Hand-over after the customer visit.

The customer is a consumer brand that sells remote-control kits for small petrol trolling outboards and has everything made under contract. It now needs a throttle servo: a small electric unit that turns an arm and pulls the engine's throttle cable on command. Steering is handled by another drive.

**Volume and cost:** 100,000 a year, at no more than 8 US dollars ex works.

**Cable:** 1 mm inner wire with a bare end. It needs 17 mm of travel from idle to full throttle. The steady pull is 1.6 kg (16 N); freeing a sticky throttle takes about 68 N for a moment. Idle to full should take at most 0.5 s against the steady pull. Owners fit and adjust the cable on board with a cross-head screwdriver.

**Controller:** it supplies 5 V (4.8 to 6 V) through a 2 A fuse. A pulse of 1 to 2 ms, every 20 ms, stands for half a turn; the throttle uses the middle 90°. The socket has three 0.64 mm square pins at 2.54 mm pitch. A jammed throttle must not burn the unit out.

**Mounting:** the existing standard-size servo bracket, a 2 mm plate with a 41 × 20.5 mm opening and fixing points on 49 × 10 mm, made for 4.5 mm lug holes. Owners also swap arms, so the shaft must take the usual 25-tooth, 5.9 mm servo arm with an M3 screw.

**Room:** 60 mm overall height including whatever holds the cable, and 60 mm length over the lugs. The arm may sweep 25 mm from its shaft. Mass with arm: 70 g at most, because the bracket is light and shakes with the engine.

**Environment:** under the engine cowl, damp, with oil mist and petrol vapour, constant vibration and up to 70 °C. It is not hosed or submerged.

Processes and suppliers are open.

## Design

**What the cable asks of the shaft**

The throttle uses 90° of arm travel. An arm of radius r, square to the cable at mid-travel, pulls 2r sin 45° = 1.41r, so 17 mm needs at least 12 mm. I take 14 mm, which gives 19.8 mm. The surplus covers slack in the cable, and the spline, which sets the arm only in steps of 360/25 = 14.4°. The price is torque: 68 N × 14 mm = 0.95 N m at stall and 16 N × 14 mm = 0.22 N m held.

Mid-travel is the worst place for pull. At the ends the lever shrinks to 9.9 mm with the arm centred, so the same stall torque pulls 96 N. The structure has to be judged at that figure.

**Folding 274:1 into a 20 mm case**

A brushed can motor, 17.1 × 18 mm, fits the opening and is the cheapest kind; a coreless or brushless one may not suit 8 dollars. But brushes spark, and petrol vapour can seep into the unsealed case and catch fire. Before release a brushless motor of equal torque and speed must replace it, with its driver, fit and price still to be worked out, and the servo must pass the ignition protection test of ISO 8846. The sums here and the model below use the brushed motor, which gives 3.13 mN m/A. At 1.47 A, less 0.1 A of idle current, that is 4.3 mN m. With 81% assumed efficiency, 0.95 N m needs about 274:1.

Three stages would need 6.5:1 each, or 65 teeth against a ten-tooth pinion. Even at module 0.3 such a wheel has a 19.5 mm pitch circle, and the case is 18 mm wide inside. So there are four stages: 10:46 and 10:50 at module 0.3, 10:35 at 0.4 and 10:34 at 0.5, together 273.7:1.

Laid out in a row, the centre distances add up to 8.4 + 9 + 9 + 11 = 37.4 mm between motor and output, far too long for a 41 mm opening. I fold the train: the first and third gears share one pin, which leaves 19.4 mm. The second gear's pin then lands 0.6 mm from the motor's axis. It stands on a tower that bridges the motor pinion, and its wheel is a bell that reaches down over the tower.

Against the steady pull the motor draws 0.42 A. At 4.8 V it runs at (4.8 − 0.42 × 2.5)/0.00313 = 1,200 rad/s, or 250°/s at the arm, so 90° takes 0.36 s.

**Metal teeth, sized by the stall**

At the last wheel, 0.95 N m on an 8.5 mm pitch radius is 112 N. On a 4 mm face at module 0.5, with a form factor of about 0.28, the root sees 200 MPa. Acetal yields at about a third of that. Half-hard C360 brass yields at up to 310 MPa and cuts quickly, so the wheels are turned and hobbed from brass. The standard minimum is only about 170 MPa, so the bar must be ordered with a yield certified above 200 MPa; steel wheels would wear less but cost more to cut.

The pinions of the three compound gears mesh more often and are steel, the last one heat-treated 42CrMo4; the motor's pinion carries the least and is brass. Each steel pinion's teeth are turned down to a stub and pressed into a toothed hole in its wheel, so torque doesn't rely on the press. Pinion A has only 0.48 mm of wall, so its press is 0.025 mm against 0.04 mm for the others, to keep its bore free on the pin.

The compound gears run on 1.5 mm pins. The centre pin's bending reaches about 1,000 MPa at stall, taking the tooth load as a point force. That calls for hardened needle rollers.

**An overhung pull**

The cable lies 11.3 mm above the middle of the upper bearing, and the two bearings are 8 mm apart. At 96 N the upper one carries 96 × 19.3/8 = 232 N, plus up to 16 N from the teeth. The lower one carries 136 N, plus up to about 103 N from the teeth. A 6 × 10 × 3 ball bearing has a static rating of about 0.2 kN, so a stall at the ends of travel goes over it, and an arm half a spline step off raises the pull by another 15%. Steady work is about a sixth of that. This stays open: a 12 mm bearing would leave no room in the gear for the stop pin, and one size for both places suits the price. Before release the board must lower its current limit toward the ends of travel, to keep the pull to 68 N, or the bearings must grow and the stop pin move.

The shaft's neck is 5.2 mm across with a 3 mm tapped hole. Bending gives 77 MPa and torsion 39 MPa, together about 102 MPa, within even the brass's minimum yield.

A hardened pin in the output wheel meets shoulders in the top case 95° to each side, 5° beyond the commanded half turn. It pushes with 0.95/0.00635 = 150 N. Each shoulder is hollowed to the pin's shape over 2.3 mm of height, which keeps the pressure near 47 MPa.

**Three tiers of nylon**

A case split lengthwise would divide every bearing and pin seat between two mouldings. I stack three tiers instead: a top case with lugs, upper bearing and pin sockets; a middle case with the gear deck; a cover. Each seat is then round in one piece.

All three are PA6-GF30, injection moulded in two-plate moulds with 0.5° draft on the tall walls. At 100,000 a year the tools pay, and the seats need no machining if trial mouldings hold their press fits, also at 70 °C. Zinc would also mould, but the outer walls alone (about 120 × 36 × 1 mm) would add some 23 g, and only 11 g is spare.

The case is 40.5 × 19.7 mm. The lead's rubber grommet sticks out at the end, so the case tilts into the bracket lead first. The grommet sits low, on the cover's seam, to allow that.

**Holding a bare wire**

A plain hole in the arm would kink the wire as the arm swings. A brass barrel, 5.8 mm across, turns in the arm and keeps pointing along the cable. The wire passes through a 2 mm cross hole, and an M3 screw from above clamps it. A groove and E-clip hold the barrel from below. The arm is moulded PA6-GF30; beside the barrel it bends to about 35 MPa at the ends of travel. Damp nylon at 70 °C is much weaker than dry, so this and the stop's 47 MPa have yet to be checked against its strength there.

**Current, sensor and wires**

Stalled at 6 V, the motor would draw 6/2.5 = 2.4 A, more than the fuse is rated for. The board limits it to 1.47 A. After 2 s of stall it cuts back to 0.45 A, or 0.45² × 2.5 = 0.5 W in the winding.

A potentiometer under the deck reads the output directly: its shaft passes up through the lower bearing's post into a slot in the gear. Its pins solder into the FR4 board beside the motor. The three-core lead and the two motor wires, which have service loops, never cross a moving joint.

**Assembly and service**

- Pins go into the middle case, then the motor from below and its two screws from above.
- Gear A and the lower bearing follow from above, the sensor and the programmed board from below, then the grommet.
- Gear B, the output gear and gear C drop on. The sensor is centred first, and its blade finds the slot before the gear meets its bearing.
- The train is greased. The top case, with its bearing, and the cover close under four 2 × 32 mm screws.
- The label and the arm go on last.

The same four screws open it for service. The cable and arm come off from above with a cross-head screwdriver. Both M3 screws have locking patches.

**Check against the brief**

"Met" here counts for the brushed motor; time, current, fit in the bracket, room and mass are to be checked again with the brushless one.

- Travel: met, 19.8 mm, or 19.6 mm with the arm half a spline step off.
- Steady pull: 17 N at mid-travel by calculation, a thin margin on an assumed efficiency; to be tested, with motor heating.
- Peak pull: 68 N by calculation, with no margin, and less at 70 °C, where magnets weaken; the new motor must still give its 4.3 mN m there. Efficiency to be tested; the bearings are overloaded at the ends of travel.
- Time: met, 0.36 s of 0.5 s at 4.8 V, before acceleration.
- Command range: met, 180° inside 190° between stops.
- Supply and fuse: met, about 1.5 A of 2 A.
- Jammed throttle: to be tested; it depends on the board's firmware.
- Bracket, spline and plug: met; case 40.5 × 19.7 mm in 41 × 20.5 mm, lug holes on 49 × 10 mm, 25 teeth at 5.9 mm, three sockets at 2.54 mm.
- Room: met, about 54 mm high, 54 mm over the lugs (60 mm each), 20.5 mm sweep (25 mm).
- Mass: met, 59 g of 70 g.
- Fitting by screwdriver: met; the clamp's grip to be tested at 111 N, the pull with the arm half a step off.
- Heat, vapour, damp and vibration: to be tested; not met for petrol vapour while the motor has brushes. The seams have lips but no seals, so the unit isn't waterproof.
- Cost: not costed. Brass wheels and two-plate moulds serve it; a motor without brushes may break it.

Also open: brass flanks will wear if stalling becomes a habit. The customer has to say how many stalls to allow for, and a wear test whether the output wheel must be steel.

There is no brake, so without power only friction and the motor's cogging hold the throttle. It may stay open and the boat run on. Before release the controller must be made to stop the engine whenever the servo's supply or pulse fails, even through a broken lead or the loss of its own power; how it senses the failure and stops the engine has to be worked out. The model below doesn't have this engine stop yet.

design.py (build123d, millimetres) builds the pieces and their assembly, and ends with product, the parts list, where each made piece names the folder of its shop programs. Its other words: bodies: what moves as one, the first standing still; joins: how the copies of a body hold; joints: a tree, each at 0 in the pose drawn; holds_by: the pair that keeps a setting, or hand, or load; stops: copies that meet at the end of a range; couples: gears, screws, belts and cables; cables: drawn only; order: each copy with the way it comes from, and how far; show: about six seconds of the product at work; stands: false if it is held, hung or bolted down; mounted: what a wall, door or bench holds; comes_out: pulls right out; yearly: how many are made in a year; spec: the ratings, loads, sizes and flows of such a product; drives: what moves each axis; tools: tool points with their payload. Part 1 of 2:

FILE: design.py
"""Standard-size metal-gear throttle servo for a trolling outboard, with its arm and cable barrel.

x runs along the case from the lead end, z up the output shaft. Heights count from the underside of the case.
"""
import math
from collections import namedtuple
from functools import cache

from build123d import *


# Case
case_l, case_w, corner_r = 40.5, 19.7, 1.0
draft_angle, edge_r, seam_break = 0.5, 0.25, 0.12
low_seam, top_seam, ledge_z = 3.5, 25.8, 34.0
step_inset, step_z = 0.7, 34.4
drum_r, drum_z, neck_w, neck_blend = 9.7, 36.1, 17.8, 4.0
pad_x, pad_z, pad_r = (1.2, 13.7), 36.5, 0.8
segment_x, segment_r, nub_r, nub_z = 10.8, 5.6, 1.8, 36.8
boss_d, boss_z, collar_d, collar_z = 12.6, 37.4, 10.4, 37.9
label_x, label_l, label_w, label_r, label_t, label_gap = 7.5, 10.3, 15.4, 0.2, 0.15, 0.1
# Ears: standard-size servo mount, four 4.5 holes on 49 x 10
ear_l, ear_t, ear_root_w, ear_tip_w, ear_r = 54.0, 2.5, 19.4, 17.2, 1.3
ear_pitch, ear_hole_d, ear_slot = (49.0, 10.0), 4.5, 2.8
rib_w, rib_root_h, rib_tip_h = 1.1, 1.8, 0.7
# Case screws, 2 mm thread-forming; the servo stands on their heads
screw_pitch, screw_d, screw_l, screw_head_d, screw_head_h = (36.0, 15.0), 2.0, 32.0, 3.8, 1.66
screw_clear_d, screw_pilot_d = 2.2, 1.65
# Rooms, lips and deck
top_room, top_ceiling, high_ceiling, top_boss_r = (38.5, 18.0), 33.2, 35.1, 1.7
tray_room, low_room, column_r = (36.7, 16.1), (38.0, 17.0), 2.2
deck_z, deck_top, floor_t = 20.7, 22.5, 1.2
lip_h, lip_t, lip_gap, wall, inside_r = 0.8, 0.85, 0.05, 1.0, 0.3
lip_span, lip_break, cover_lip_x, cover_lip_l = (31.4, 10.4), 8.0, -7.0, 17.4

# Gear train, 274 : 1 in four spur stages; pinions are shifted out and wheels in by the same amount
Gear = namedtuple("Gear", "module teeth shift angle backlash", defaults=(20, 0.03))
motor_pinion, wheel_a = Gear(0.3, 10, 0.4), Gear(0.3, 46, -0.4)
pinion_a, wheel_b = motor_pinion, Gear(0.3, 50, -0.4)
pinion_b, wheel_c = Gear(0.4, 10, 0.35), Gear(0.4, 35, -0.35)
pinion_c, output_wheel = Gear(0.5, 10, 0.35), Gear(0.5, 34, -0.35)
output_tip_d = 17.5  # its tips are turned short to clear the case
spline = Gear(0.22, 25, -0.1, 30, 0)  # standard 25-tooth servo spline, 5.9 across


def tip_d(gear):
    return gear.module * (gear.teeth + 2 + 2 * gear.shift)


def root_d(gear):
    return tip_d(gear) - 4.5 * gear.module


def centres(pinion, wheel):
    return pinion.module * (pinion.teeth + wheel.teeth) / 2


output_x = -case_l / 2 + 10.0
centre_x = output_x + centres(pinion_c, output_wheel)
short_x = centre_x + centres(pinion_b, wheel_c)
motor_x = centre_x + centres(motor_pinion, wheel_a)
# Underside and top of each gear
wheel_a_z, wheel_b_z, wheel_c_z, output_z = (23.2, 24.2), (24.6, 25.9), (30.9, 33.3), (26.4, 30.4)
pinion_a_z, pinion_b_z, pinion_c_z, motor_pinion_z = (23.0, 26.3), (28.8, 33.5), (26.3, 33.5), (22.1, 24.5)
bell_d, bell_bore, bell_z = 10.2, 8.4, (29.0, 30.4)
stub_cut, stub_play = 0.6, 0.02  # teeth are turned down to a stub that is pressed into the wheel
stub_press = {pinion_a: 0.025, pinion_b: 0.04, pinion_c: 0.04}  # light on thin-walled pinion A, so that its bore stays free
end_play = 0.2
pin_d, pin_bore, pin_seat_d, pin_press, pin_boss_d, pin_lead_in = 1.5, 1.53, 1.485, 0.02, 3.3, 0.2
centre_pin_z, centre_pin_l, short_pin_z, short_pin_l = 21.5, 13.8, 25.6, 9.8
well_r, well_rim_z = tip_d(wheel_a) / 2 + 0.22, 23.9
tower_r, tower_z, roof_z, pinion_room_d = 3.8, 26.2, 24.9, 4.4
# Output shaft and its two MR106 bearings, 6 x 10 x 3
bearing_bore, bearing_d, bearing_w, inner_ring_d, relief_d, relief = 6.0, 10.0, 3.0, 7.2, 8.4, 0.2
lower_bearing_z, upper_bearing_z, shoulder_d, shaft_hole_d = 25.8, 33.8, 6.8, 6.4
case_seat_d, post_d = 9.96, 6.04  # each bearing is pressed into its moulding by the ring that stands
gear_seat_d, journal_d, bearing_float = 10.02, 5.98, 0.15  # and the gear slips into both by hand
post_top, shoulder_z = lower_bearing_z + bearing_w - relief, upper_bearing_z - bearing_float
spline_z, spline_point, neck_d = (38.5, 42.5), 0.35, 5.2
spline_root_d = 5.25
arm_screw_l, arm_tap_depth, arm_drill_depth = 6.0, 5.8, 6.8
socket_l, socket_w, socket_top, socket_funnel = 4.0, 1.5, 32.3, 0.4
stop_r, stop_pin_l, stop_z, stop_l, travel = 6.35, 6.8, 30.9, 3.0, 95
m3_d, m3_pitch, m3_core = 3.0, 0.5, 2.5
lead_in = 0.3

# Arm and barrel
arm_angle = -4 * 360 / spline.teeth
hub_d, arm_l, arm_tip_w = 13.0, 20.0, 9.3
arm_boss_d, arm_boss_z, blade_z, arm_top = 9.0, 38.7, (41.5, 44.0), 45.8
ramp_x, pocket_x, pocket_w, pocket_draft = (6.2, 8.6), 5.3, 6.0, 18
recess_break, hole_break, arm_edge_r = 0.35, 0.15, 0.15
recess_d, recess_z, arm_screw_hole, spline_minor_d = 7.6, 43.6, 3.2, 5.35
barrel_x, arm_hole_pitch, arm_hole_d = 14.0, 3.0, 1.6
barrel_d, barrel_h, barrel_break, barrel_angle = 5.8, 6.0, 0.15, -28
cable_hole_d, cable_hole_z = 2.0, 2.6
stem_d, stem_play, stem_end = 3.0, 0.2, 1.0
clip_groove_d, clip_d, clip_t = 2.3, 6.0, 0.6  # DIN 6799 E-clip
# The floor of the tapped hole lies just above the bottom of the cross hole, so a 1 mm cable rests in one unbroken groove;
# the clamp screw meets it 0.6 before its head can seat
clamp_screw_l, clamp_gap, barrel_drill_depth = 4.0, 0.4, 4.3
barrel_tap_depth = barrel_drill_depth - 1.5 * m3_pitch
dog_d, dog_l = 2.0, 0.75  # the screw's short dog point, ISO 4753, reaches the cable while its thread is clear of the tap's run-out
clamp_thread_l = clamp_screw_l - dog_l - (m3_core - dog_d) / 2

# Motor, size 020 can, centred by its boss and screwed to the deck by its front face
motor_d, motor_l, motor_shaft_d, motor_boss_d, motor_boss_h = 17.1, 18.0, 1.5, 6.0, 1.0
motor_pocket_d, motor_ring_z, motor_tag, motor_tail = 17.2, 13.3, (-1.5, 5.5), 1.2
motor_screw_d, motor_screw_l, motor_screw_hole, motor_face_t = 1.6, 3.0, 1.8, 2.0
motor_screw_y = (-6.0, 6.0)
armature_d, armature_l = 11.4, 9.0
motor_end = deck_z - motor_l
# Potentiometer, whose three pins stand in the board
pot_d, pot_h, pot_shaft_d, pot_pilot_d, pot_pilot_h = 13.0, 4.5, 3.0, 5.0, 0.8
pot_tab, pot_tab_t, pot_screw_l, pot_boss_d = (5.8, 6.4), 0.8, 5.0, 4.2
pot_pin_d, pot_pin_out = 0.6, 1.0
pot_pins = [(5.0, k * 2.54) for k in (-1, 0, 1)]
pot_z = deck_z - pot_h
# Board, screwed against a boss and three ledges, and its holes
board_x, board_l, board_w, board_t, board_z = -9.3, 19.0, 16.9, 1.0, 9.6
board_notch, board_ledges, board_screw = (3.3, 3.2), ((-13.0, -1), (-13.0, 1), (-1.0, 1)), (6.5, -5.7)
lead_holes = [(-4.6, y) for y in (-2.1, 0, 2.1)]
pot_holes = [(output_x + x - board_x, y) for x, y in pot_pins]
motor_holes = [(8.1, y) for y in (3.9, 6.1)]
wire_hole_d = 0.9
# Grommet, pinched in the lower seam; it lies low, so that the case tilts into the 41 x 20.5 opening of its bracket
grommet_neck, grommet_flange, grommet_flange_t, grommet_nose, grommet_l = (6.0, 2.8), (7.8, 3.8), 1.0, (6.0, 2.8), 4.0
grommet_squeeze, grommet_hole_d = 0.4, 1.2  # the notch is tighter than the neck, and the holes than the lead
grommet_notch = tuple(size - grommet_squeeze for size in grommet_neck)
grommet_z = low_seam
core_d, lead_twist, lead_fan, lead_step = 1.35, 14, 9, 3.5
lead_way = [(-29.4, 1.0, 4.2), (-34.0, 1.0, 7.4), (-38.4, -3.4, 14.0), (-45.6, -7.8, 15.4), (-49.6, -9.6, 13.2),
            (-53.0, -8.4, 8.4), (-52.2, -6.0, 5.0), (-47.8, -1.2, 2.0), (-42.2, 2.6, 0.4), (-36.4, 2.2, 4.0),
            (-35.8, 0.2, 6.4), (-39.0, -5.0, 10.4), (-43.6, -11.6, 13.4), (-48.8, -15.0, 13.8), (-52.0, -15.2, 11.4),
            (-52.8, -12.8, 6.8), (-48.8, -9.8, 4.4), (-38.2, -10.6, 9.2), (-29.6, -8.8, 12.2), (-27.2, -4.6, 9.0),
            (-28.0, -3.2, 6.6), (-33.8, -2.6, 3.0), (-42.2, -4.4, 0.4), (-48.0, -10.0, 0.6), (-50.8, -15.8, 2.4),
            (-51.0, -20.4, 5.2)]
hank_axis = (-0.5, 0.6, 0.6)
# Plug: three sockets at 2.54 pitch for 0.64 square pins
plug_l, plug_w, plug_t, plug_pitch, plug_cavity, plug_pin = 14.0, 8.2, 2.7, 2.54, 1.9, 0.64
plug_at, plug_along, plug_across = (-49.7, -24.3, 10.0), (0.2, -0.61, 0.77), (0.31, 0.78, 0.54)
contact_x = (2.0, 13.0)

BOTTOM = (Align.CENTER, Align.CENTER, Align.MIN)
slope = math.tan(math.radians(draft_angle))
low_seam_in = (top_seam - low_seam) * slope  # the middle case narrows toward the cover by this much a side
low_room_out = (deck_z - low_seam) * slope  # and its room widens by this much
waist_z = (low_seam + top_seam) / 2  # the screw holes are cored from both ends
end_wall_x = (-case_l / 2 + low_seam_in, -low_room[0] / 2 - low_room_out)


def level(z):
    return Plane.XY.offset(z)


def under(z):
    """A plane at z that faces down; its y is reversed."""
    return Plane((0, 0, z), x_dir=(1, 0, 0), z_dir=(0, 0, -1))


def polar(r, angle):
    return r * math.cos(angle), r * math.sin(angle)


def edges_at(builder, z):
    return builder.edges().filter_by(lambda e: all(abs((e @ t).Z - z) < 1e-4 for t in (0, 0.5, 1)))


@cache
def toothed(gear, outside=None, inside=None):
    """Outline of an involute gear with a tooth on +x; outside and inside cut its tips and roots short."""
    pressure, pitch_r = math.radians(gear.angle), gear.module * gear.teeth / 2
    base_r, tip_r, root_r = pitch_r * math.cos(pressure), (outside or tip_d(gear)) / 2, (inside or root_d(gear)) / 2
    thickness = gear.module * (math.pi / 2 + 2 * gear.shift * math.tan(pressure)) - gear.backlash

    def half_angle(r):
        roll = math.acos(min(base_r / r, 1))
        return thickness / (2 * pitch_r) + math.tan(pressure) - pressure - math.tan(roll) + roll

    foot_r = root_r if inside else root_r + 0.25 * gear.module  # the hob rounds the root below this
    start_r, pitch = max(base_r, foot_r), 2 * math.pi / gear.teeth
    radii = (start_r, (start_r + tip_r) / 2, tip_r)
    edges = []
    for middle in (k * pitch for k in range(gear.teeth)):
        for side in (-1, 1):
            flank = [polar(r, middle + side * half_angle(r)) for r in radii]
            edges.append(Edge.make_three_point_arc(*flank))
            if start_r > foot_r:
                edges.append(Edge.make_line(polar(foot_r, middle + side * half_angle(start_r)), flank[0]))
        edges.append(Edge.make_three_point_arc(*(polar(tip_r, middle + s * half_angle(tip_r)) for s in (-1, 0, 1))))
        gap = pitch / 2 - half_angle(start_r)
        edges.append(Edge.make_three_point_arc(*(polar(foot_r if s else root_r, middle + pitch / 2 + s * gap) for s in (-1, 0, 1))))
    face = Face(Wire(edges))
    return face if face.normal_at().Z > 0 else -face


def stub_d(pinion):
    return tip_d(pinion) - stub_cut


def stub_hole(pinion):
    """The toothed hole in a wheel: tight on the tips of the pinion's stub, and just free on its flanks."""
    return toothed(pinion._replace(backlash=pinion.backlash - stub_play), stub_d(pinion) - stub_press[pinion])


def stub_mouth_d(pinion):
    """The countersink that leads the stub into that hole."""
    return root_d(pinion) + 2 * lead_in


def corner_posts(r, reach):
    """Four blocks that reach r inward from the case screws and run out into the corners."""
    with BuildSketch() as posts:
        with GridLocations(screw_pitch[0] + reach - r, screw_pitch[1] + reach - r, 2, 2):
            Rectangle(r + reach, r + reach)
        fillet(posts.vertices().filter_by(lambda v: abs(v.X) < screw_pitch[0] / 2 and abs(v.Y) < screw_pitch[1] / 2), r)
    return posts.sketch


def ear():
    root_x = case_l / 2 - wall
    with BuildPart() as part:
        with BuildSketch(level(top_seam)) as plan:
            Polygon((root_x, -ear_root_w / 2), (ear_l / 2, -ear_tip_w / 2), (ear_l / 2, ear_tip_w / 2),
                    (root_x, ear_root_w / 2), align=None)
            fillet(plan.vertices().group_by(Axis.X)[-1], ear_r)
            with Locations(*[(ear_pitch[0] / 2, side * ear_pitch[1] / 2) for side in (-1, 1)]):
                Circle(ear_hole_d / 2, mode=Mode.SUBTRACT)
                Rectangle(ear_hole_d, ear_slot, align=(Align.MIN, Align.CENTER), mode=Mode.SUBTRACT)
        extrude(amount=ear_t)
        chamfer(edges_at(part, top_seam + ear_t), seam_break)
        with BuildSketch(Plane.XZ):
            top, tip_x = top_seam + ear_t, ear_l / 2
            Polygon((root_x, top - edge_r), (tip_x, top - edge_r), (tip_x, top + rib_tip_h),
                    (case_l / 2, top + rib_root_h), (root_x, top + rib_root_h), align=None)
        extrude(amount=rib_w / 2, both=True)
    return part.part


@cache
def top_skin():
    """The top case's outside as one solid."""
    with BuildPart() as shell:
        with BuildSketch(level(top_seam)):
            RectangleRounded(case_l, case_w, corner_r)
        extrude(amount=ledge_z - top_seam, taper=draft_angle)
        fillet(edges_at(shell, ledge_z), edge_r)
        with BuildSketch(level(ledge_z)):
            RectangleRounded(case_l - 2 * step_inset, case_w - 2 * step_inset, corner_r / 2)
        extrude(amount=step_z - ledge_z)
        chamfer(edges_at(shell, step_z), seam_break)
    with BuildPart() as drum:  # over the output wheel, running on as a neck to the label pad
        with BuildSketch(level(ledge_z - edge_r)) as plan:
            with Locations((output_x, 0)):
                Circle(drum_r)
                Rectangle(pad_x[0] + wall - output_x, neck_w, align=(Align.MIN, Align.CENTER))
            fillet(plan.vertices().filter_by(lambda v: output_x < v.X < 0), neck_blend)
        extrude(amount=drum_z - ledge_z + edge_r)
        fillet(edges_at(drum, drum_z).filter_by(lambda e: e.center().X < pad_x[0]), edge_r)
    with BuildPart() as pad:
        with BuildSketch(level(ledge_z)) as plan:
            with Locations((sum(pad_x) / 2, 0)):
                Rectangle(pad_x[1] - pad_x[0], neck_w)
            fillet(plan.vertices().group_by(Axis.X)[-1], pad_r)
        extrude(amount=pad_z - ledge_z)
        fillet(edges_at(pad, pad_z), edge_r)
    with BuildPart() as rounds:  # segment over the short pin, nub over the centre pin, bearing boss and its collar
        for x, r, z in ((segment_x, segment_r, drum_z), (pad_x[0], nub_r, nub_z),
                        (output_x, boss_d / 2, boss_z), (output_x, collar_d / 2, collar_z)):
            with Locations((x, 0, ledge_z)):
                Cylinder(r, z - ledge_z, align=BOTTOM)
            fillet(edges_at(rounds, z), 0.2)
    one_ear = ear()
    with BuildPart() as skin:
        add([shell.part, drum.part, pad.part, rounds.part, one_ear, one_ear.rotate(Axis.Z, 180)])
        with Locations((label_x, 0, pad_z - label_t)):
            Box(label_l + 2 * label_gap, label_w + 2 * label_gap, 1, align=BOTTOM, mode=Mode.SUBTRACT)
    return skin.part


def make_top_case():
    skin, posts = top_skin(), corner_posts(top_boss_r, 1.9)
    socket_z = pinion_c_z[1] + end_play
    stop_x, stop_y = polar(stop_r, math.radians(180 - travel))
    with BuildPart() as room:
        with BuildSketch(level(top_seam)):
            RectangleRounded(*top_room, corner_r / 2)
        extrude(amount=top_ceiling - top_seam, taper=draft_angle)
        fillet(edges_at(room, top_ceiling), inside_r)
        with BuildSketch(level(top_ceiling)):
            with Locations((output_x, 0)):
                Circle(drum_r - 1.2)
                Rectangle(pad_x[1] - 1.2 - output_x, neck_w - 2.2, align=(Align.MIN, Align.CENTER))
            with Locations((segment_x, 0)):
                Circle(segment_r - 1.2)
        extrude(amount=high_ceiling - top_ceiling)
        fillet(edges_at(room, high_ceiling), inside_r)
        for post in posts.faces():
            extrude(level(top_seam) * post, amount=top_ceiling - top_seam, taper=-draft_angle, mode=Mode.SUBTRACT)
        # bearing seat and pin sockets hang from the ceiling
        with Locations((output_x, 0, upper_bearing_z + relief)):
            Cylinder(bearing_d / 2 + wall, high_ceiling - upper_bearing_z, align=BOTTOM, mode=Mode.SUBTRACT)
        with Locations((centre_x, 0, socket_z), (short_x, 0, socket_z)):
            Cylinder(pin_boss_d / 2, high_ceiling - socket_z, align=BOTTOM, mode=Mode.SUBTRACT)
        # solid shoulders for the stop pin, each hollowed to bed it over its width
        with BuildSketch(level(stop_z)), Locations((output_x + stop_x, 0)):
            with Locations(*[(lead_in, side * (stop_y + 1)) for side in (-1, 1)]):
                Rectangle(stop_l, 4.2, align=(Align.MIN, Align.CENTER))
            with Locations(*[(0, side * stop_y) for side in (-1, 1)]):
                Circle(pin_d / 2, mode=Mode.SUBTRACT)
        extrude(amount=high_ceiling - stop_z, mode=Mode.SUBTRACT)
    with BuildPart() as part:
        add(skin)
        add(room.part, mode=Mode.SUBTRACT)
        with Locations((output_x, 0, upper_bearing_z)):
            Cylinder(case_seat_d / 2, bearing_w, align=BOTTOM, mode=Mode.SUBTRACT)
            Cylinder(relief_d / 2, bearing_w + relief, align=BOTTOM, mode=Mode.SUBTRACT)
            Cylinder(shaft_hole_d / 2, collar_z - upper_bearing_z, align=BOTTOM, mode=Mode.SUBTRACT)
        with Locations((output_x, 0, upper_bearing_z + relief)):
            Cone(case_seat_d / 2 + lead_in, case_seat_d / 2, lead_in, align=BOTTOM, mode=Mode.SUBTRACT)
        for x, pin_top in ((centre_x, centre_pin_z + centre_pin_l), (short_x, short_pin_z + short_pin_l)):
            with Locations((x, 0, socket_z)):
                Cylinder(pin_d / 2, pin_top + end_play - socket_z, align=BOTTOM, mode=Mode.SUBTRACT)
                Cone(pin_d / 2 + pin_lead_in, pin_d / 2, pin_lead_in, align=BOTTOM, mode=Mode.SUBTRACT)
        with Locations(level(top_seam)), GridLocations(*screw_pitch, 2, 2):
            Cylinder(screw_pilot_d / 2, screw_l + 0.8 - top_seam, align=BOTTOM, mode=Mode.SUBTRACT)
            Cone(screw_clear_d / 2, screw_pilot_d / 2, 0.5, align=BOTTOM, mode=Mode.SUBTRACT)
    return part.part


@cache
def middle_skin():
    with BuildPart() as skin:
        with BuildSketch(under(top_seam)):
            RectangleRounded(case_l, case_w, corner_r)
        extrude(amount=top_seam - low_seam, taper=draft_angle)
        chamfer(edges_at(skin, low_seam) + edges_at(skin, top_seam), seam_break)
    return skin.part


def make_middle_case():
    skin, columns = middle_skin(), corner_posts(column_r, 1.7)
    pot_screw, board_boss = (output_x + pot_tab[0], pot_tab[1]), (board_x + board_screw[0], board_screw[1])
    lip_x, lip_y = top_room[0] / 2 - lip_gap, top_room[1] / 2 - lip_gap
    with BuildPart() as room:  # for motor, sensor and board
        with BuildSketch(level(low_seam)):
            RectangleRounded(low_room[0] + 2 * low_room_out, low_room[1] + 2 * low_room_out, corner_r / 2)
        extrude(amount=deck_z - low_seam, taper=draft_angle)
        fillet(edges_at(room, deck_z), inside_r)
        for column in columns.faces():
            extrude(under(deck_z) * column, amount=deck_z - low_seam, taper=draft_angle, mode=Mode.SUBTRACT)
        # cradle round the motor, which stiffens the deck under the centre pin
        with BuildSketch(under(deck_z)), Locations((motor_x, 0)):
            Circle(motor_pocket_d / 2 + wall)
            Rectangle(5.6, case_w - wall, align=(Align.MAX, Align.CENTER))
            Rectangle(motor_d, case_w - wall, align=(Align.MAX, Align.CENTER), mode=Mode.INTERSECT)
        extrude(amount=deck_z - motor_ring_z, taper=draft_angle, mode=Mode.SUBTRACT)
        with BuildSketch(level(low_seam)):
            with Locations((motor_x, 0)):
                Circle(motor_pocket_d / 2 + low_room_out)
        extrude(amount=deck_z - low_seam, taper=draft_angle)
        # ledges for the board, bosses for its screw and the sensor's
        with BuildSketch(under(deck_z)):
            with Locations(*[(x, -side * (low_room[1] / 2 - 0.1)) for x, side in board_ledges]):
                Rectangle(1.1, 1.8)
        extrude(amount=deck_z - board_z - board_t, taper=draft_angle, mode=Mode.SUBTRACT)
        for (x, y), z, web in ((pot_screw, pot_z + pot_tab_t, pot_boss_d), (board_boss, board_z + board_t, wall)):
            with BuildSketch(under(deck_z)), Locations((x, -y)):
                Circle(pot_boss_d / 2)
                Rectangle(web, (case_w - wall) / 2 - abs(y), align=(Align.CENTER, Align.MAX if y > 0 else Align.MIN))
            extrude(amount=deck_z - z, taper=draft_angle, mode=Mode.SUBTRACT)
    with BuildPart() as tray:  # for the gears
        with BuildSketch(level(deck_top)):
            Rectangle(*tray_room)
        extrude(amount=top_seam + lip_h - deck_top, taper=-draft_angle)
        for column in columns.faces():
            extrude(under(top_seam + lip_h) * column, amount=top_seam + lip_h - deck_top, taper=-draft_angle, mode=Mode.SUBTRACT)
    with BuildPart() as part:
        add(skin)
        # lips that locate the top case, broken where the output wheel passes
        with BuildSketch(level(top_seam)):
            Rectangle(2 * lip_x, lip_span[1])
            Rectangle(lip_span[0], 2 * lip_y)
            with Locations((output_x, 0)):
                Rectangle(case_w, lip_break, mode=Mode.SUBTRACT)
                Rectangle(lip_break, case_w, mode=Mode.SUBTRACT)
        extrude(amount=lip_h)
        add([room.part, tray.part], mode=Mode.SUBTRACT)
        chamfer(edges_at(part, top_seam + lip_h).filter_by(
            lambda e: abs(e.center().X) > lip_x - 0.01 or abs(e.center().Y) > lip_y - 0.01), lead_in)
        # tower over the motor pinion and rim of the well, both cut back so that wheel A drops straight in
        with Locations((short_x, 0, deck_top)):
            Cone(tower_r, tower_r - 0.1, tower_z - deck_top, align=BOTTOM)
        with BuildSketch(level(deck_top)):
            with Locations((centre_x, 0)):
                Circle(well_r + wall)
        extrude(amount=well_rim_z - deck_top)
        with Locations((centre_x, 0, deck_top)):
            Cone(well_r, well_r + 0.04, tower_z - deck_top, align=BOTTOM, mode=Mode.SUBTRACT)
            Cylinder(pin_boss_d / 2 + 0.5, pinion_a_z[0] - deck_top, align=BOTTOM)
        with Locations((short_x, 0, tower_z)):
            Cylinder(pin_boss_d / 2, pinion_b_z[0] - tower_z, align=BOTTOM)
        # post for the lower bearing
        with Locations((output_x, 0, deck_top)):
            Cone(shoulder_d / 2 + 0.1, shoulder_d / 2, lower_bearing_z - deck_top, align=BOTTOM)
            Cylinder(post_d / 2, post_top - deck_top, align=BOTTOM)
        chamfer(edges_at(part, post_top), lead_in)
        # the motor's pinion, boss and screws
        with Locations((motor_x, 0, deck_z)):
            Cylinder(pinion_room_d / 2, roof_z - deck_z, align=BOTTOM, mode=Mode.SUBTRACT)
            Cylinder(motor_boss_d / 2 + 0.02, motor_boss_h + end_play, align=BOTTOM, mode=Mode.SUBTRACT)
            Cone(motor_boss_d / 2 + lead_in, motor_boss_d / 2, lead_in, align=BOTTOM, mode=Mode.SUBTRACT)
        with Locations(*[(motor_x, y, deck_z) for y in motor_screw_y]):
            Cylinder(motor_screw_hole / 2, deck_top - deck_z, align=BOTTOM, mode=Mode.SUBTRACT)
        # pin seats
        for x, floor, mouth in ((centre_x, centre_pin_z, pinion_a_z[0]), (short_x, short_pin_z, pinion_b_z[0])):
            with Locations((x, 0, floor)):
                Cylinder(pin_seat_d / 2, mouth - floor, align=BOTTOM, mode=Mode.SUBTRACT)
            with Locations((x, 0, mouth - pin_lead_in)):
                Cone(pin_seat_d / 2, pin_seat_d / 2 + pin_lead_in, pin_lead_in, align=BOTTOM, mode=Mode.SUBTRACT)
        # the sensor's pilot, shaft and screw, and the board's screw
        with Locations((output_x, 0, deck_z)):
            Cylinder(pot_pilot_d / 2 + lip_gap, pot_pilot_h + end_play, align=BOTTOM, mode=Mode.SUBTRACT)
            Cone(pot_pilot_d / 2 + lead_in, pot_pilot_d / 2, lead_in, align=BOTTOM, mode=Mode.SUBTRACT)
            Cone(pot_shaft_d / 2 + 0.2, pot_shaft_d / 2 + 0.1, 10, align=BOTTOM, mode=Mode.SUBTRACT)
        with Locations((*pot_screw, pot_z)):
            Cylinder(screw_pilot_d / 2, pot_screw_l + 0.5, align=BOTTOM, mode=Mode.SUBTRACT)
        with Locations((*board_boss, board_z + board_t)):
            Cone(screw_pilot_d / 2, screw_pilot_d / 2 - 0.09, deck_z - board_z - board_t, align=BOTTOM, mode=Mode.SUBTRACT)
            Cone(screw_clear_d / 2, screw_pilot_d / 2 - 0.1, 0.5, align=BOTTOM, mode=Mode.SUBTRACT)
        # notch for the grommet, holes for the case screws
        with Locations((-case_l / 2, 0, grommet_z)):
            Box(4, *grommet_notch, mode=Mode.SUBTRACT)
        for plane in (level(waist_z), under(waist_z)):
            with BuildSketch(plane), GridLocations(*screw_pitch, 2, 2):
                Circle(screw_clear_d / 2)
            extrude(amount=top_seam - waist_z, taper=-draft_angle, mode=Mode.SUBTRACT)
    return part.part


@cache
def cover_skin():
    with BuildPart() as skin:
        with BuildSketch(under(low_seam)):
            RectangleRounded(case_l - 2 * low_seam_in, case_w - 2 * low_seam_in, corner_r - low_seam_in)
        extrude(amount=low_seam, taper=draft_angle)
        chamfer(edges_at(skin, low_seam), seam_break)
        fillet(edges_at(skin, 0), edge_r)
    return skin.part


def make_bottom_cover():
    skin, columns = cover_skin(), corner_posts(column_r, 1.7)
    room_l, room_w = (size + 2 * low_room_out for size in low_room)
    lip_y = room_w / 2 - lip_gap - lip_t / 2
    with BuildPart() as part:
        add(skin)
        with BuildSketch(level(floor_t)):
            Rectangle(room_l, room_w)
            add(columns, mode=Mode.SUBTRACT)
        extrude(amount=low_seam - floor_t, mode=Mode.SUBTRACT)
        fillet(edges_at(part, floor_t), inside_r)
        # lips that locate the cover, and its half of the grommet's notch
        with BuildSketch(level(floor_t)):
            with Locations(*[(cover_lip_x, side * (lip_y + lip_gap)) for side in (-1, 1)]):
                Rectangle(cover_lip_l - 1.4, lip_t)
        extrude(amount=low_seam - floor_t)
        with BuildSketch(level(floor_t)):
            with Locations(*[(cover_lip_x, side * lip_y) for side in (-1, 1)]):
                Rectangle(cover_lip_l, lip_t)
        extrude(amount=low_seam + lip_h - floor_t)
        chamfer(edges_at(part, low_seam + lip_h).filter_by(lambda e: abs(e.center().Y) > lip_y + 0.1), lead_in)
        with Locations((-case_l / 2, 0, grommet_z)):
            Box(4, *grommet_notch, mode=Mode.SUBTRACT)
        with GridLocations(*screw_pitch, 2, 2):
            Cylinder(screw_clear_d / 2, low_seam, align=BOTTOM, mode=Mode.SUBTRACT)
    return part.part


def make_label():
    with BuildPart() as part:
        with BuildSketch():
            RectangleRounded(label_l, label_w, label_r)
        extrude(amount=label_t)
    return part.part


def grommet_slot():
    with BuildSketch(Plane.YZ.offset(-case_l)) as slot:
        with Locations((0, grommet_z)):
            Rectangle(2 * core_d, grommet_hole_d / 2)
            with GridLocations(core_d, 0, 3, 1):
                Circle(grommet_hole_d / 2)
    return slot.sketch


def make_grommet():
    outside, inside = end_wall_x[0] - lip_gap, end_wall_x[1] + lip_gap
    slot = grommet_slot()
    with BuildPart() as part:
        for x, size in ((outside - grommet_flange_t, grommet_flange), (outside - grommet_l, grommet_nose)):
            with BuildSketch(Plane.YZ.offset(x)), Locations((0, grommet_z)):
                RectangleRounded(*size, 1)
        loft()
        for x in (outside - grommet_flange_t, inside):
            with BuildSketch(Plane.YZ.offset(x)), Locations((0, grommet_z)):
                RectangleRounded(*grommet_flange, 1)
            extrude(amount=grommet_flange_t)
        with BuildSketch(Plane.YZ.offset(outside)), Locations((0, grommet_z)):
            Rectangle(*grommet_neck)
        extrude(amount=inside - outside)
        extrude(slot, amount=case_l, mode=Mode.SUBTRACT)
    return part.part


@cache
def arm_skin():
    # the flanks run from the tip's corners and touch the hub
    corner = math.atan2(arm_tip_w / 2, arm_l) + math.acos(hub_d / 2 / math.hypot(arm_l, arm_tip_w / 2))
    touch_x, touch_y = polar(hub_d / 2, corner)
    with BuildPart() as skin:
        with BuildSketch(level(blade_z[0])):
            with BuildLine():
                Polyline((touch_x, -touch_y), (arm_l, -arm_tip_w / 2), (arm_l, arm_tip_w / 2), (touch_x, touch_y))
                ThreePointArc((touch_x, touch_y), (-hub_d / 2, 0), (touch_x, -touch_y))
            make_face()
        extrude(amount=arm_top - blade_z[0], taper=draft_angle)
        with BuildSketch(Plane.XZ):  # ramps down to the blade
            Polygon((ramp_x[0], arm_top), (ramp_x[1], blade_z[1]), (arm_l, blade_z[1]), (arm_l, arm_top), align=None)
        extrude(amount=hub_d, both=True, mode=Mode.SUBTRACT)
        flanks = skin.faces().filter_by(lambda f: abs(f.normal_at().Y) > 0.9 or f.normal_at().X < -0.9)
        fillet(flanks.edges().filter_by(lambda e: min((e @ t).Z for t in (0, 1)) > blade_z[1] - 0.01), arm_edge_r)
        with BuildSketch(under(arm_top)), Locations((pocket_x, 0)):
            Rectangle(ramp_x[1], pocket_w, align=(Align.MIN, Align.CENTER))
        extrude(amount=arm_top - blade_z[1], taper=pocket_draft, mode=Mode.SUBTRACT)
        with Locations((0, 0, arm_top)):
            CounterSinkHole(recess_d / 2, recess_d / 2 + recess_break, arm_top - recess_z, 90)
        with Locations((0, 0, arm_boss_z)):
            Cylinder(arm_boss_d / 2, blade_z[0] - arm_boss_z, align=BOTTOM)
        fillet(edges_at(skin, arm_boss_z), edge_r)
    return skin.part


def make_arm():
    skin, socket = arm_skin(), toothed(spline, None, spline_minor_d)
    with BuildPart() as part:
        add(skin)
        extrude(level(arm_boss_z) * socket, amount=spline_z[1] - arm_boss_z, mode=Mode.SUBTRACT)
        with Locations((0, 0, arm_boss_z)):
            Cone(tip_d(spline) / 2 + 0.1, spline_minor_d / 2 - 0.1, 0.5, align=BOTTOM, mode=Mode.SUBTRACT)
        with BuildSketch(level(blade_z[0])):
            Circle(arm_screw_hole / 2)
            with Locations((barrel_x, 0)):
                Circle((stem_d + stem_play) / 2)
        extrude(amount=arm_top - blade_z[0], mode=Mode.SUBTRACT)
        with Locations(*[(barrel_x + k * arm_hole_pitch, 0, blade_z[1]) for k in (1, 2)]):  # the tip is cut through the last
            CounterSinkHole(arm_hole_d / 2, arm_hole_d / 2 + hole_break, blade_z[1] - blade_z[0], 90)
    return part.part


def turned(outline):
    """A half section of (radius, z) corners, ready to revolve about z."""
    with BuildSketch(Plane.XZ) as section:
        Polygon(*outline, align=None)
    return section.sketch


groove_top = blade_z[0] - blade_z[1] - end_play  # from the barrel's seat
groove_bottom = groove_top - clip_t - 0.05
stem_tip = groove_bottom - stem_end


def make_barrel():
    r, stem_r, groove_r = barrel_d / 2, stem_d / 2, clip_groove_d / 2
    section = turned([(0, stem_tip), (stem_r - lead_in, stem_tip), (stem_r, stem_tip + lead_in), (stem_r, groove_bottom),
                      (groove_r, groove_bottom), (groove_r, groove_top), (stem_r, groove_top), (stem_r, 0),
                      (r - barrel_break, 0), (r, barrel_break), (r, barrel_h - barrel_break), (r - barrel_break, barrel_h),
                      (0, barrel_h)])
    with BuildPart() as part:
        revolve(section, Axis.Z)
        with Locations((0, 0, barrel_h)):
            Hole(m3_d / 2, barrel_tap_depth)
            Hole(m3_core / 2, barrel_drill_depth)
        with Locations(Plane.YZ), Locations((0, cable_hole_z)):
            Cylinder(cable_hole_d / 2, barrel_d + 1, mode=Mode.SUBTRACT)
    return part.part


def make_output_gear():
    wheel, splines = toothed(output_wheel, output_tip_d), toothed(spline, None, spline_root_d)
    seat_top, journal_top = lower_bearing_z + bearing_w, upper_bearing_z + bearing_w
    r = journal_d / 2
    shaft = turned([(0, output_z[1]), (shoulder_d / 2, output_z[1]), (shoulder_d / 2, shoulder_z), (r, shoulder_z),
                    (r, journal_top - lead_in), (r - lead_in, journal_top), (neck_d / 2, journal_top),
                    (neck_d / 2, spline_z[0]), (0, spline_z[0])])
    point = turned([(0, spline_z[0]), (r, spline_z[0]), (r, spline_z[1] - spline_point), (r - spline_point, spline_z[1]),
                    (0, spline_z[1])])
    with BuildPart() as part:
        extrude(level(spline_z[0]) * splines, amount=spline_z[1] - spline_z[0])
        revolve(point, Axis.Z, mode=Mode.INTERSECT)
        revolve(shaft, Axis.Z)
        extrude(level(output_z[0]) * wheel, amount=output_z[1] - output_z[0])
        with Locations((0, 0, spline_z[1])):
            Hole(m3_d / 2, arm_tap_depth)
            Hole(m3_core / 2, arm_drill_depth)
        with Locations((0, 0, output_z[0])):  # seat of the lower bearing, slot for the sensor's shaft
            Cylinder(gear_seat_d / 2, seat_top - output_z[0], align=BOTTOM, mode=Mode.SUBTRACT)
            Cylinder(relief_d / 2, seat_top + relief - output_z[0], align=BOTTOM, mode=Mode.SUBTRACT)
            Cone(gear_seat_d / 2 + lead_in, gear_seat_d / 2, lead_in, align=BOTTOM, mode=Mode.SUBTRACT)
        with BuildSketch(level(seat_top)):
            SlotOverall(socket_l, socket_w)
        extrude(amount=socket_top - seat_top, mode=Mode.SUBTRACT)
        chamfer(edges_at(part, seat_top + relief).filter_by(lambda e: e.length < 2 * socket_l), socket_funnel)
        with Locations((-stop_r, 0, output_z[0])):
            Cylinder((pin_d - pin_press) / 2, output_z[1] - output_z[0], align=BOTTOM, mode=Mode.SUBTRACT)
    return part.part


def flat_wheel(gear, pinion, z, mouth):
    """A disc with a toothed hole, countersunk on the face that the pinion enters; mouth is that face."""
    teeth, hole = toothed(gear), stub_hole(pinion)
    with BuildPart() as part:
        extrude(level(z[0]) * teeth, amount=z[1] - z[0])
        extrude(level(z[0]) * hole, amount=z[1] - z[0], mode=Mode.SUBTRACT)
        with Locations(mouth):
            CounterSinkHole(pin_d / 2, stub_mouth_d(pinion) / 2, z[1] - z[0], 90)
    return part.part


def make_wheel_a():
    return flat_wheel(wheel_a, pinion_a, wheel_a_z, level(wheel_a_z[1]))


def make_wheel_c():
    return flat_wheel(wheel_c, pinion_c, wheel_c_z, under(wheel_c_z[0]))


def make_wheel_b():
    """A bell that reaches down over the tower."""
    teeth, hole = toothed(wheel_b), stub_hole(pinion_b)
    with BuildPart() as part:
        extrude(level(wheel_b_z[0]) * teeth, amount=wheel_b_z[1] - wheel_b_z[0])
        with Locations((0, 0, wheel_b_z[0])):
            Cylinder(bell_d / 2, bell_z[1] - wheel_b_z[0], align=BOTTOM)
            chamfer(edges_at(part, bell_z[1]), lead_in)
            Cylinder(bell_bore / 2, bell_z[0] - wheel_b_z[0], align=BOTTOM, mode=Mode.SUBTRACT)
        extrude(level(bell_z[0]) * hole, amount=bell_z[1] - bell_z[0], mode=Mode.SUBTRACT)
        with Locations(level(bell_z[1])):
            CounterSinkHole(pin_d / 2, stub_mouth_d(pinion_b) / 2, bell_z[1] - bell_z[0], 90)
    return part.part


def pinion_outline(gear, z, shoulder):
    """The turned blank of a pinion, as (radius, z): its stub runs from the shoulder to the nearer end."""
    tip_r, stub_r = tip_d(gear) / 2, stub_d(gear) / 2
    start, end = z if shoulder < sum(z) / 2 else z[::-1]
    point = math.copysign(0.2, end - start)
    return [(stub_r - 0.2, start), (stub_r, start + point), (stub_r, shoulder), (tip_r, shoulder), (tip_r, end)]


def stub_pinion(gear, z, shoulder):
    teeth, outline = toothed(gear), pinion_outline(gear, z, shoulder)
    (_, start), (tip_r, end) = outline[0], outline[-1]
    blank = turned([(0, start), *outline[:3], (tip_r + 1, shoulder), (tip_r + 1, end), (0, end)])
    with BuildPart() as part:
        extrude(level(z[0]) * teeth, amount=z[1] - z[0])
        revolve(blank, Axis.Z, mode=Mode.INTERSECT)
        with Locations((0, 0, z[1])):
            Hole(pin_bore / 2, z[1] - z[0])
    return part.part


def make_pinion_a():
    return stub_pinion(pinion_a, pinion_a_z, wheel_a_z[1])


def make_pinion_b():
    return stub_pinion(pinion_b, pinion_b_z, bell_z[1])


def make_pinion_c():
    return stub_pinion(pinion_c, pinion_c_z, wheel_c_z[0])


def make_motor_pinion():
    teeth = toothed(motor_pinion)
    with BuildPart() as part:
        extrude(level(motor_pinion_z[0]) * teeth, amount=motor_pinion_z[1] - motor_pinion_z[0])
        with Locations((0, 0, motor_pinion_z[1])):
            Hole((motor_shaft_d - pin_press) / 2, motor_pinion_z[1] - motor_pinion_z[0])
    return part.part


def board_outline():
    """Corners of the board; it is notched round the two screw columns."""
    x, y, notch_x, notch_y = board_l / 2, board_w / 2, board_notch[0] - board_l / 2, board_w / 2 - board_notch[1]
    half = [(x, y), (notch_x, y), (notch_x, notch_y), (-x, notch_y)]
    return half + [(u, -v) for u, v in reversed(half)]


board_corner_r = 1.0


def make_board():
    with BuildPart() as part:
        with BuildSketch() as plan:
            Polygon(*board_outline(), align=None)
            fillet(plan.vertices(), board_corner_r)
            with Locations(*lead_holes, *pot_holes, *motor_holes):
                Circle(wire_hole_d / 2, mode=Mode.SUBTRACT)
            with Locations(board_screw):
                Circle(screw_clear_d / 2, mode=Mode.SUBTRACT)
        extrude(amount=board_t)
    return part.part


# Bought parts


def make_motor_can():
    """Front face on z = 0."""
    with BuildPart() as part:
        with Locations((0, 0, -motor_l)):
            Cylinder(motor_d / 2, motor_l, align=BOTTOM)
        fillet(edges_at(part, 0), 0.6)
        Cylinder(motor_boss_d / 2, motor_boss_h, align=BOTTOM)
        with Locations((0, 0, -motor_l - motor_tail)):
            Cylinder(2.5, motor_tail, align=BOTTOM)
            with Locations(*[(motor_tag[0], side * motor_tag[1]) for side in (-1, 1)]):
                Box(0.3, 1.6, motor_tail, align=BOTTOM)  # solder tags
        with Locations((0, 0, 1 - motor_l)):  # room between the magnets
            Cylinder(armature_d / 2 + 0.3, motor_l - 1 - motor_face_t, align=BOTTOM, mode=Mode.SUBTRACT)
        with Locations(*[(0, y) for y in motor_screw_y]):
            Hole(motor_screw_d / 2, motor_face_t + 0.1)
        with Locations((0, 0, motor_boss_h)):
            Hole(motor_shaft_d / 2 + 0.02, motor_l + motor_boss_h + 0.6)
    return part.part


def make_motor_rotor():
    with BuildPart() as part:
        with Locations((0, 0, -motor_l - 0.5)):
            Cylinder(motor_shaft_d / 2, motor_pinion_z[1] - motor_end + 0.5, align=BOTTOM)
        chamfer(part.edges().filter_by(GeomType.CIRCLE), 0.15)
        with BuildSketch(level(-2.5 - armature_l)):  # three wound poles
            Circle(armature_d / 2)
            with PolarLocations(armature_d / 2, 3):
                Rectangle(armature_d / 2, 1.4, mode=Mode.SUBTRACT)
        extrude(amount=armature_l)
        with Locations((0, 0, 1.05 - motor_l)):  # commutator and spacer
            Cylinder(1.6, motor_l - 1.1 - motor_face_t, align=BOTTOM)
    return part.part


def make_pot_body():
    """Mounting face on z = 0."""
    with BuildPart() as part:
        with Locations((0, 0, -pot_h)):
            Cylinder(pot_d / 2, pot_h, align=BOTTOM)
        Cylinder(pot_pilot_d / 2, pot_pilot_h, align=BOTTOM)
        with BuildSketch(level(-pot_h)):  # fixing tab
            SlotCenterPoint((pot_tab[0] / 2, pot_tab[1] / 2), pot_tab, screw_head_d)
            with Locations(pot_tab):
                Circle(screw_clear_d / 2, mode=Mode.SUBTRACT)
        extrude(amount=pot_tab_t)
        with Locations((0, 0, pot_pilot_h)):
            Hole(pot_shaft_d / 2 + 0.02, pot_h)
        pin_tip = board_z - pot_pin_out - deck_z
        with Locations(*[(x, y, pin_tip) for x, y in pot_pins]):  # pins, pointed to find their holes in the board
            Cylinder(pot_pin_d / 2, -pot_h - pin_tip, align=BOTTOM)
        chamfer(edges_at(part, pin_tip), 0.2)
    return part.part


def make_pot_shaft():
    flats_z = lower_bearing_z + bearing_w - 0.4 - deck_z
    with BuildPart() as part:
        with Locations((0, 0, pot_pilot_h - pot_h)):
            Cylinder(pot_shaft_d / 2, socket_top - 0.3 - pot_z - pot_pilot_h, align=BOTTOM)
        with Locations(*[(0, side * (socket_w / 2 + 0.49), flats_z) for side in (-1, 1)]):
            Box(pot_shaft_d, 1, 5, align=BOTTOM, mode=Mode.SUBTRACT)
        chamfer(part.edges().group_by(Axis.Z)[-1], lead_in)
    return part.part


def make_inner_ring():
    with BuildPart() as part:
        Cylinder(inner_ring_d / 2, bearing_w, align=BOTTOM)
        Cylinder(bearing_bore / 2, bearing_w, align=BOTTOM, mode=Mode.SUBTRACT)
    return part.part


def make_outer_ring():
    """With its balls and shields."""
    with BuildPart() as part:
        Cylinder(bearing_d / 2, bearing_w, align=BOTTOM)
        chamfer(part.edges().filter_by(GeomType.CIRCLE), 0.1)
        Cylinder(inner_ring_d / 2 + 0.02, bearing_w, align=BOTTOM, mode=Mode.SUBTRACT)
        with Locations((0, 0, 0), (0, 0, bearing_w)):
            Cylinder(bearing_d / 2 - 0.5, 0.3, mode=Mode.SUBTRACT)
    return part.part


def pin(length):
    with BuildPart() as part:
        Cylinder(pin_d / 2, length, align=BOTTOM)
        chamfer(part.edges().filter_by(GeomType.CIRCLE), 0.15)
    return part.part


def make_centre_pin():
    return pin(centre_pin_l)


def make_short_pin():
    return pin(short_pin_l)


def make_stop_pin():
    return pin(stop_pin_l)

def pan_screw(d, length, head_d, head_h, point):
    """Cross-recessed pan head on z = 0, shank down."""
    rim, reach = 0.45 * head_h, 0.3 * head_d
    with BuildPart() as part:
        with BuildSketch(Plane.XZ):
            with BuildLine():
                Polyline((0, head_h), (0, -length), (point[0] / 2, -length), (d / 2, point[1] - length), (d / 2, 0),
                         (head_d / 2, 0), (head_d / 2, rim))
                TangentArc((0, head_h), (head_d / 2, rim), tangent=(1, 0))
            make_face()
        revolve(axis=Axis.Z)
        for plane in (Plane.XZ, Plane.YZ):
            with BuildSketch(plane):
                Polygon((-reach, head_h), (-reach / 4, 0.15 * head_h), (reach / 4, 0.15 * head_h), (reach, head_h), align=None)
            extrude(amount=0.12 * d, both=True, mode=Mode.SUBTRACT)
        with Locations((0, 0, 0.15 * head_h)):
            Cone(0.1 * d, 0.6 * reach, 0.85 * head_h, align=BOTTOM, mode=Mode.SUBTRACT)
    return part.part


def make_case_screw():
    return pan_screw(screw_d, screw_l, screw_head_d, screw_head_h, (0.4, 1.6))


def make_sensor_screw():
    return pan_screw(screw_d, pot_screw_l, screw_head_d, screw_head_h, (0.4, 1.6))


def make_motor_screw():
    return pan_screw(motor_screw_d, motor_screw_l, 3.2, 1.3, (1.2, 0.2))


def make_arm_screw():
    return pan_screw(m3_d, arm_screw_l, 4.8, 1.8, (2.3, 0.35))


def make_clamp_screw():
    screw = pan_screw(m3_d, clamp_screw_l - dog_l, 5.5, 2.0, (dog_d, (m3_d - dog_d) / 2))
    with BuildPart() as part:
        add(screw)
        with Locations((0, 0, -clamp_screw_l)):
            Cylinder(dog_d / 2, dog_l, align=BOTTOM)
    return part.part


def make_clip():
    with BuildPart() as part:
        with BuildSketch():
            Circle(clip_d / 2)
            Circle(clip_groove_d / 2, mode=Mode.SUBTRACT)
            Polygon((0, -0.95), (1, -0.95), (clip_d / 2, -1.7), (clip_d / 2, 1.7), (1, 0.95), (0, 0.95),
                    align=None, mode=Mode.SUBTRACT)
            with PolarLocations(1.4, 2, start_angle=120, angular_range=240):
                Circle(0.6, mode=Mode.SUBTRACT)
        extrude(amount=clip_t)
    return part.part


def make_plug():
    """Locking housing; the lead enters at x = 0."""
    top = plug_t / 2
    with BuildPart() as part:
        Box(plug_l, plug_w, plug_t, align=(Align.MIN, Align.CENTER, Align.CENTER))
        chamfer(part.edges().filter_by(Axis.X), 0.2)
        with Locations(*[(0, k * plug_pitch, 0) for k in (-1, 0, 1)]):
            Box(plug_l - 0.6, plug_cavity, plug_cavity, align=(Align.MIN, Align.CENTER, Align.CENTER), mode=Mode.SUBTRACT)
            with Locations((plug_l, 0, 0)):
                Box(2, 1.5, 1.5, mode=Mode.SUBTRACT)
            with Locations((7, 0, -top)):  # windows for the contacts' lances
                Box(2, 1.1, 1, mode=Mode.SUBTRACT)
        with BuildSketch(Plane.XZ):  # latch, rooted at the mouth, with its hook
            Polygon((plug_l, top), (plug_l - 0.6, top + 0.9), (9, top + 1.1), (7.5, top + 1.7), (7.5, top + 1.1), (2, top + 1.3),
                    (2, top + 0.7), (plug_l - 2, top + 0.4), (plug_l - 2, top), align=None)
        extrude(amount=2.2, both=True)
        with BuildSketch(Plane.YZ.offset(6)), Locations((0, top - 0.3)):  # guard over the latch
            Rectangle(plug_w, 2.9, align=(Align.CENTER, Align.MIN))
            Rectangle(plug_w - 1.2, 2.3, align=(Align.CENTER, Align.MIN), mode=Mode.SUBTRACT)
        extrude(amount=-2)
    return part.part


def make_contact():
    side = plug_cavity - 0.1
    with BuildPart() as part:
        with Locations((contact_x[1], 0, 0)):
            Box(6, side, side, align=(Align.MAX, Align.CENTER, Align.CENTER))
            Box(5.5, plug_pin, plug_pin, align=(Align.MAX, Align.CENTER, Align.CENTER), mode=Mode.SUBTRACT)
        with Locations(Plane.YZ.offset(contact_x[0])):  # crimp barrel
            Cylinder(side / 2 - 0.05, contact_x[1] - 6 - contact_x[0], align=BOTTOM)
            Cylinder(core_d / 2, 2, align=BOTTOM, mode=Mode.SUBTRACT)
        with BuildSketch(Plane.XZ):  # lance
            Polygon((6.05, -side / 2 - 0.35), (7.8, -side / 2), (7.8, -side / 2 + 0.2), (6.05, -side / 2 - 0.15), align=None)
        extrude(amount=0.4, both=True)
    return part.part


def at(x=0.0, y=0.0, z=0.0):
    """A point of the case, above the floor."""
    return [x, y, z + screw_head_h]


def place(x=0.0, y=0.0, z=0.0, turn=0.0, flip=False):
    return Location(at(x, y, z), (180 * flip, 0, turn))


def in_mesh(pinion, wheel, wheel_turn):
    """How far a pinion on the +x side of its wheel is turned."""
    return 180 + 180 / pinion.teeth - wheel_turn * wheel.teeth / pinion.teeth


turn_c = in_mesh(pinion_c, output_wheel, 0)
turn_b = in_mesh(pinion_b, wheel_c, turn_c)
turn_a = in_mesh(pinion_a, wheel_b, turn_b + 180) + 180
turn_motor = in_mesh(motor_pinion, wheel_a, turn_a)
barrel_xy = Vector(output_x, 0) + Vector(barrel_x, 0).rotate(Axis.Z, arm_angle)
barrel_xy = (barrel_xy.X, barrel_xy.Y)
cable_at = at(*barrel_xy, blade_z[1] + cable_hole_z)
plug_side = Vector(plug_along).cross(Vector(plug_across)).normalized()
plug_plane = Plane(at(*plug_at), x_dir=plug_along, z_dir=plug_side)


def lead_core(k):
    """Points and directions of one core of the lead, from the board through the grommet and the hank to its contact."""
    corners = [Vector(p) for p in ((end_wall_x[0] - grommet_l, 0, grommet_z), *lead_way, plug_at)]
    line = Edge.make_spline(corners, tangents=[Vector(-1, 0, 0), plug_plane.x_dir], scale=False)
    length = line.length

    def beside(s):
        """The core's place s along the lead; the ribbon twists out of the grommet, and into the plug, where it fans out."""
        start, end, fan = (max(0, 1 - run / reach) for run, reach in ((s, lead_twist), (length - s, lead_twist), (length - s, lead_fan)))
        across, along = Vector(0, start, 0) + plug_plane.y_dir * end + Vector(hank_axis) * (1 - start - end), line % (s / length)
        spacing = core_d + (plug_pitch - core_d) * (1 - math.cos(math.pi * fan)) / 2
        return line @ (s / length) + (across - along * across.dot(along)).normalized() * k * spacing

    steps = round(length / lead_step)
    hole_x, hole_y = lead_holes[k + 1]
    way = [((board_x + hole_x, hole_y, board_z), (0, 0, -1)), ((end_wall_x[1] + grommet_flange_t, k * core_d, grommet_z), (-1, 0, 0)),
           (beside(0), (-1, 0, 0))]
    way += [(beside(s), (beside(s + 0.1) - beside(s - 0.1)).normalized()) for s in (length * step / steps for step in range(1, steps))]
    return way + [(beside(length) + plug_plane.x_dir * x, plug_plane.x_dir) for x in (0, contact_x[0] + 2)]


def motor_wire(k):
    """From the board in a service loop, which leaves room to solder it, to a tag under the motor."""
    x, y = board_x + motor_holes[k][0], motor_holes[k][1]
    bend, z, tag_y = 3.2, motor_end - 0.75, motor_tag[1] * (1 - 2 * k)
    loop_r = y - 0.7
    return [((x, y, board_z), (0, 0, -1)), ((x - bend, y, board_z - bend), (-1, 0, 0)),
            ((x - bend - loop_r, y - loop_r, (board_z - bend + z) / 2), Vector(0, -1, -0.5).normalized()),
            ((x - bend, y - 2 * loop_r, z), (1, 0, 0)), ((motor_x + motor_tag[0] - 2, tag_y, z), (1, 0, 0)),
            ((motor_x + motor_tag[0] - 0.15, tag_y, z), (1, 0, 0))]


def cable(d, colour, way):
    return {"d": d, "finish": f"{colour} plastic", "through": [["case", at(*point), list(along)] for point, along in way]}


if __name__ == "__main__":
    inner_ring, outer_ring, case_screw, contact = make_inner_ring(), make_outer_ring(), make_case_screw(), make_contact()
    short_screw, motor_screw = make_sensor_screw(), make_motor_screw()
    screw_places = [p.position for p in GridLocations(*screw_pitch, 2, 2)]
    assembly = Compound(children=[
        place() * make_middle_case(),  # Middle case-1
        place() * make_top_case(),  # Top case-1
        place() * make_bottom_cover(),  # Bottom cover-1
        *[place(p.X, p.Y, flip=True) * case_screw for p in screw_places],  # Case screw
        place(label_x, 0, pad_z - label_t) * make_label(),  # Label-1
        place() * make_grommet(),  # Grommet-1
        place(board_x, 0, board_z) * make_board(),  # Board-1
        place(board_x + board_screw[0], board_screw[1], board_z, flip=True) * short_screw,  # Board screw-1
        place(motor_x, 0, deck_z) * make_motor_can(),  # Motor can-1
        place(motor_x, 0, deck_z) * make_motor_rotor(),  # Motor rotor-1
        place(motor_x, turn=turn_motor) * make_motor_pinion(),  # Motor pinion-1
        *[place(motor_x, y, deck_top) * motor_screw for y in motor_screw_y],  # Motor screw
        place(output_x, 0, deck_z) * make_pot_body(),  # Potentiometer body-1
        place(output_x, 0, deck_z) * make_pot_shaft(),  # Potentiometer shaft-1
        place(output_x + pot_tab[0], pot_tab[1], pot_z, flip=True) * short_screw,  # Sensor screw-1
        place(centre_x, 0, centre_pin_z) * make_centre_pin(),  # Centre pin-1
        place(short_x, 0, short_pin_z) * make_short_pin(),  # Short pin-1
        place(centre_x, turn=turn_a) * make_wheel_a(),  # Wheel A-1
        place(centre_x, turn=turn_a) * make_pinion_a(),  # Pinion A-1
        place(short_x, turn=turn_b) * make_wheel_b(),  # Wheel B-1
        place(short_x, turn=turn_b) * make_pinion_b(),  # Pinion B-1
        place(centre_x, turn=turn_c) * make_wheel_c(),  # Wheel C-1
        place(centre_x, turn=turn_c) * make_pinion_c(),  # Pinion C-1
        place(output_x) * make_output_gear(),  # Output gear-1
        place(output_x - stop_r, 0, output_z[0]) * make_stop_pin(),  # Stop pin-1
        *[place(output_x, 0, z) * inner_ring for z in (lower_bearing_z, upper_bearing_z)],  # Bearing inner ring
        *[place(output_x, 0, z) * outer_ring for z in (lower_bearing_z, upper_bearing_z)],  # Bearing outer ring
        place(output_x, turn=arm_angle) * make_arm(),  # Arm-1
        place(output_x, 0, recess_z, turn=20) * make_arm_screw(),  # Arm screw-1
        place(*barrel_xy, blade_z[1], turn=barrel_angle) * make_barrel(),  # Barrel-1
        place(*barrel_xy, blade_z[1] + groove_top - clip_t, turn=barrel_angle) * make_clip(),  # Barrel clip-1
        place(*barrel_xy, blade_z[1] + barrel_h + clamp_gap, turn=-8) * make_clamp_screw(),  # Clamp screw-1
        plug_plane.location * make_plug(),  # Plug housing-1
        *[plug_plane.location * Pos(0, k * plug_pitch) * contact for k in (-1, 0, 1)],  # Plug contact
    ])

UP, DOWN = [0, 0, 1], [0, 0, -1]
stages = [(pinion_c, output_wheel), (pinion_b, wheel_c), (pinion_a, wheel_b), (motor_pinion, wheel_a)]
ratios = [wheel.teeth / pinion.teeth for pinion, wheel in stages]
# The motor's torque follows from its winding and free speed; the board limits its current to the same value from 4.8 to 6 V
volts, motor_ohms, motor_rpm, idle_amps, steady_amps, limit_amps, efficiency = 5, 2.5, 14500, 0.1, 0.45, 1.47, 0.81
motor_constant = (volts - idle_amps * motor_ohms) / (motor_rpm * math.pi / 30)  # N m an ampere, and volts a radian a second
steady_torque, stall_torque = ((amps - idle_amps) * motor_constant * math.prod(ratios) * efficiency for amps in (steady_amps, limit_amps))
free_speed = motor_rpm * 6 / math.prod(ratios)  # degrees a second
nylon = {"material": "PA6-GF30", "finish": "#2b2b2d plastic"}
brass = {"material": "brass C360", "finish": "brass"}
steel = {"material": "free-cutting steel 11SMnPb30", "finish": "steel"}
motor = (f"brushed DC motor size 020, 17.1 x 18, {volts} V, {motor_ohms} ohm, {motor_rpm:,} rpm at {idle_amps} A, "
         f"{1000 * motor_constant:.2f} mN m/A")
potentiometer = "servo potentiometer 13 mm, 5 kohm linear, 220 degrees, long board pins"
bearing = "ball bearing MR106ZZ 6 x 10 x 3, radial play MC4"
plug = "3-way locking servo plug, 2.54 pitch, with crimp sockets, 3 A"
m3_thread = {"d": m3_d, "pitch": m3_pitch}

product = {
    "name": "Trolling motor throttle servo",
    "yearly": 100000,
    "pieces": {
        "Top case": {"folder": "top_case", **nylon},
        "Middle case": {"folder": "middle_case", **nylon},
        "Bottom cover": {"folder": "bottom_cover", **nylon},
        "Arm": {"folder": "arm", "material": "PA6-GF30", "finish": "#1c1c1d plastic"},
        "Label": {"folder": "label", "material": "PET", "finish": "#17110c plastic"},
        "Grommet": {"folder": "grommet", "material": "rubber NBR", "finish": "black rubber"},
        "Board": {"folder": "board", "material": "FR4", "finish": "green plastic"},
        "Output gear": {"folder": "output_gear", **brass},
        "Wheel A": {"folder": "wheel_a", **brass},
        "Wheel B": {"folder": "wheel_b", **brass},
        "Wheel C": {"folder": "wheel_c", **brass},
        "Motor pinion": {"folder": "motor_pinion", **brass},
        "Pinion A": {"folder": "pinion_a", **steel},
        "Pinion B": {"folder": "pinion_b", **steel},
        "Pinion C": {"folder": "pinion_c", "material": "alloy steel 42CrMo4", "finish": "steel"},  # bar heat-treated to 30 HRC
        "Barrel": {"folder": "barrel", **brass},
        "Motor can": {"bought": motor, "finish": "zinc steel", "material": "steel", "grams": 12,
                      "threads": [{"male": False, "d": motor_screw_d, "pitch": 0.35, "from": [0, y, 0], "to": [0, y, -motor_face_t]}
                                  for y in motor_screw_y]},
        "Motor rotor": {"bought": motor, "finish": "steel", "material": "steel", "grams": 4.5},
        "Potentiometer body": {"bought": potentiometer, "finish": "blue plastic", "material": "PBT-GF30", "grams": 1.2},
        "Potentiometer shaft": {"bought": potentiometer, "finish": "steel", "material": "steel", "grams": 0.6},
        "Bearing inner ring": {"bought": bearing, "finish": "steel", "material": "bearing steel 100Cr6", "grams": 0.25},
        "Bearing outer ring": {"bought": bearing, "finish": "steel", "material": "bearing steel 100Cr6", "grams": 0.5},
        "Centre pin": {"bought": "needle roller DIN 5402 1.5 x 13.8, hardened and ground", "finish": "steel", "material": "bearing steel 100Cr6"},
        "Short pin": {"bought": "needle roller DIN 5402 1.5 x 9.8, hardened and ground", "finish": "steel", "material": "bearing steel 100Cr6"},
        "Stop pin": {"bought": "needle roller DIN 5402 1.5 x 6.8, hardened and ground", "finish": "steel", "material": "bearing steel 100Cr6"},
        "Case screw": {"bought": "TAPPING 2x32", "finish": "nickel"},
        "Sensor screw": {"bought": "TAPPING 2x5", "finish": "nickel"},
        "Board screw": {"bought": "TAPPING 2x5", "finish": "nickel"},
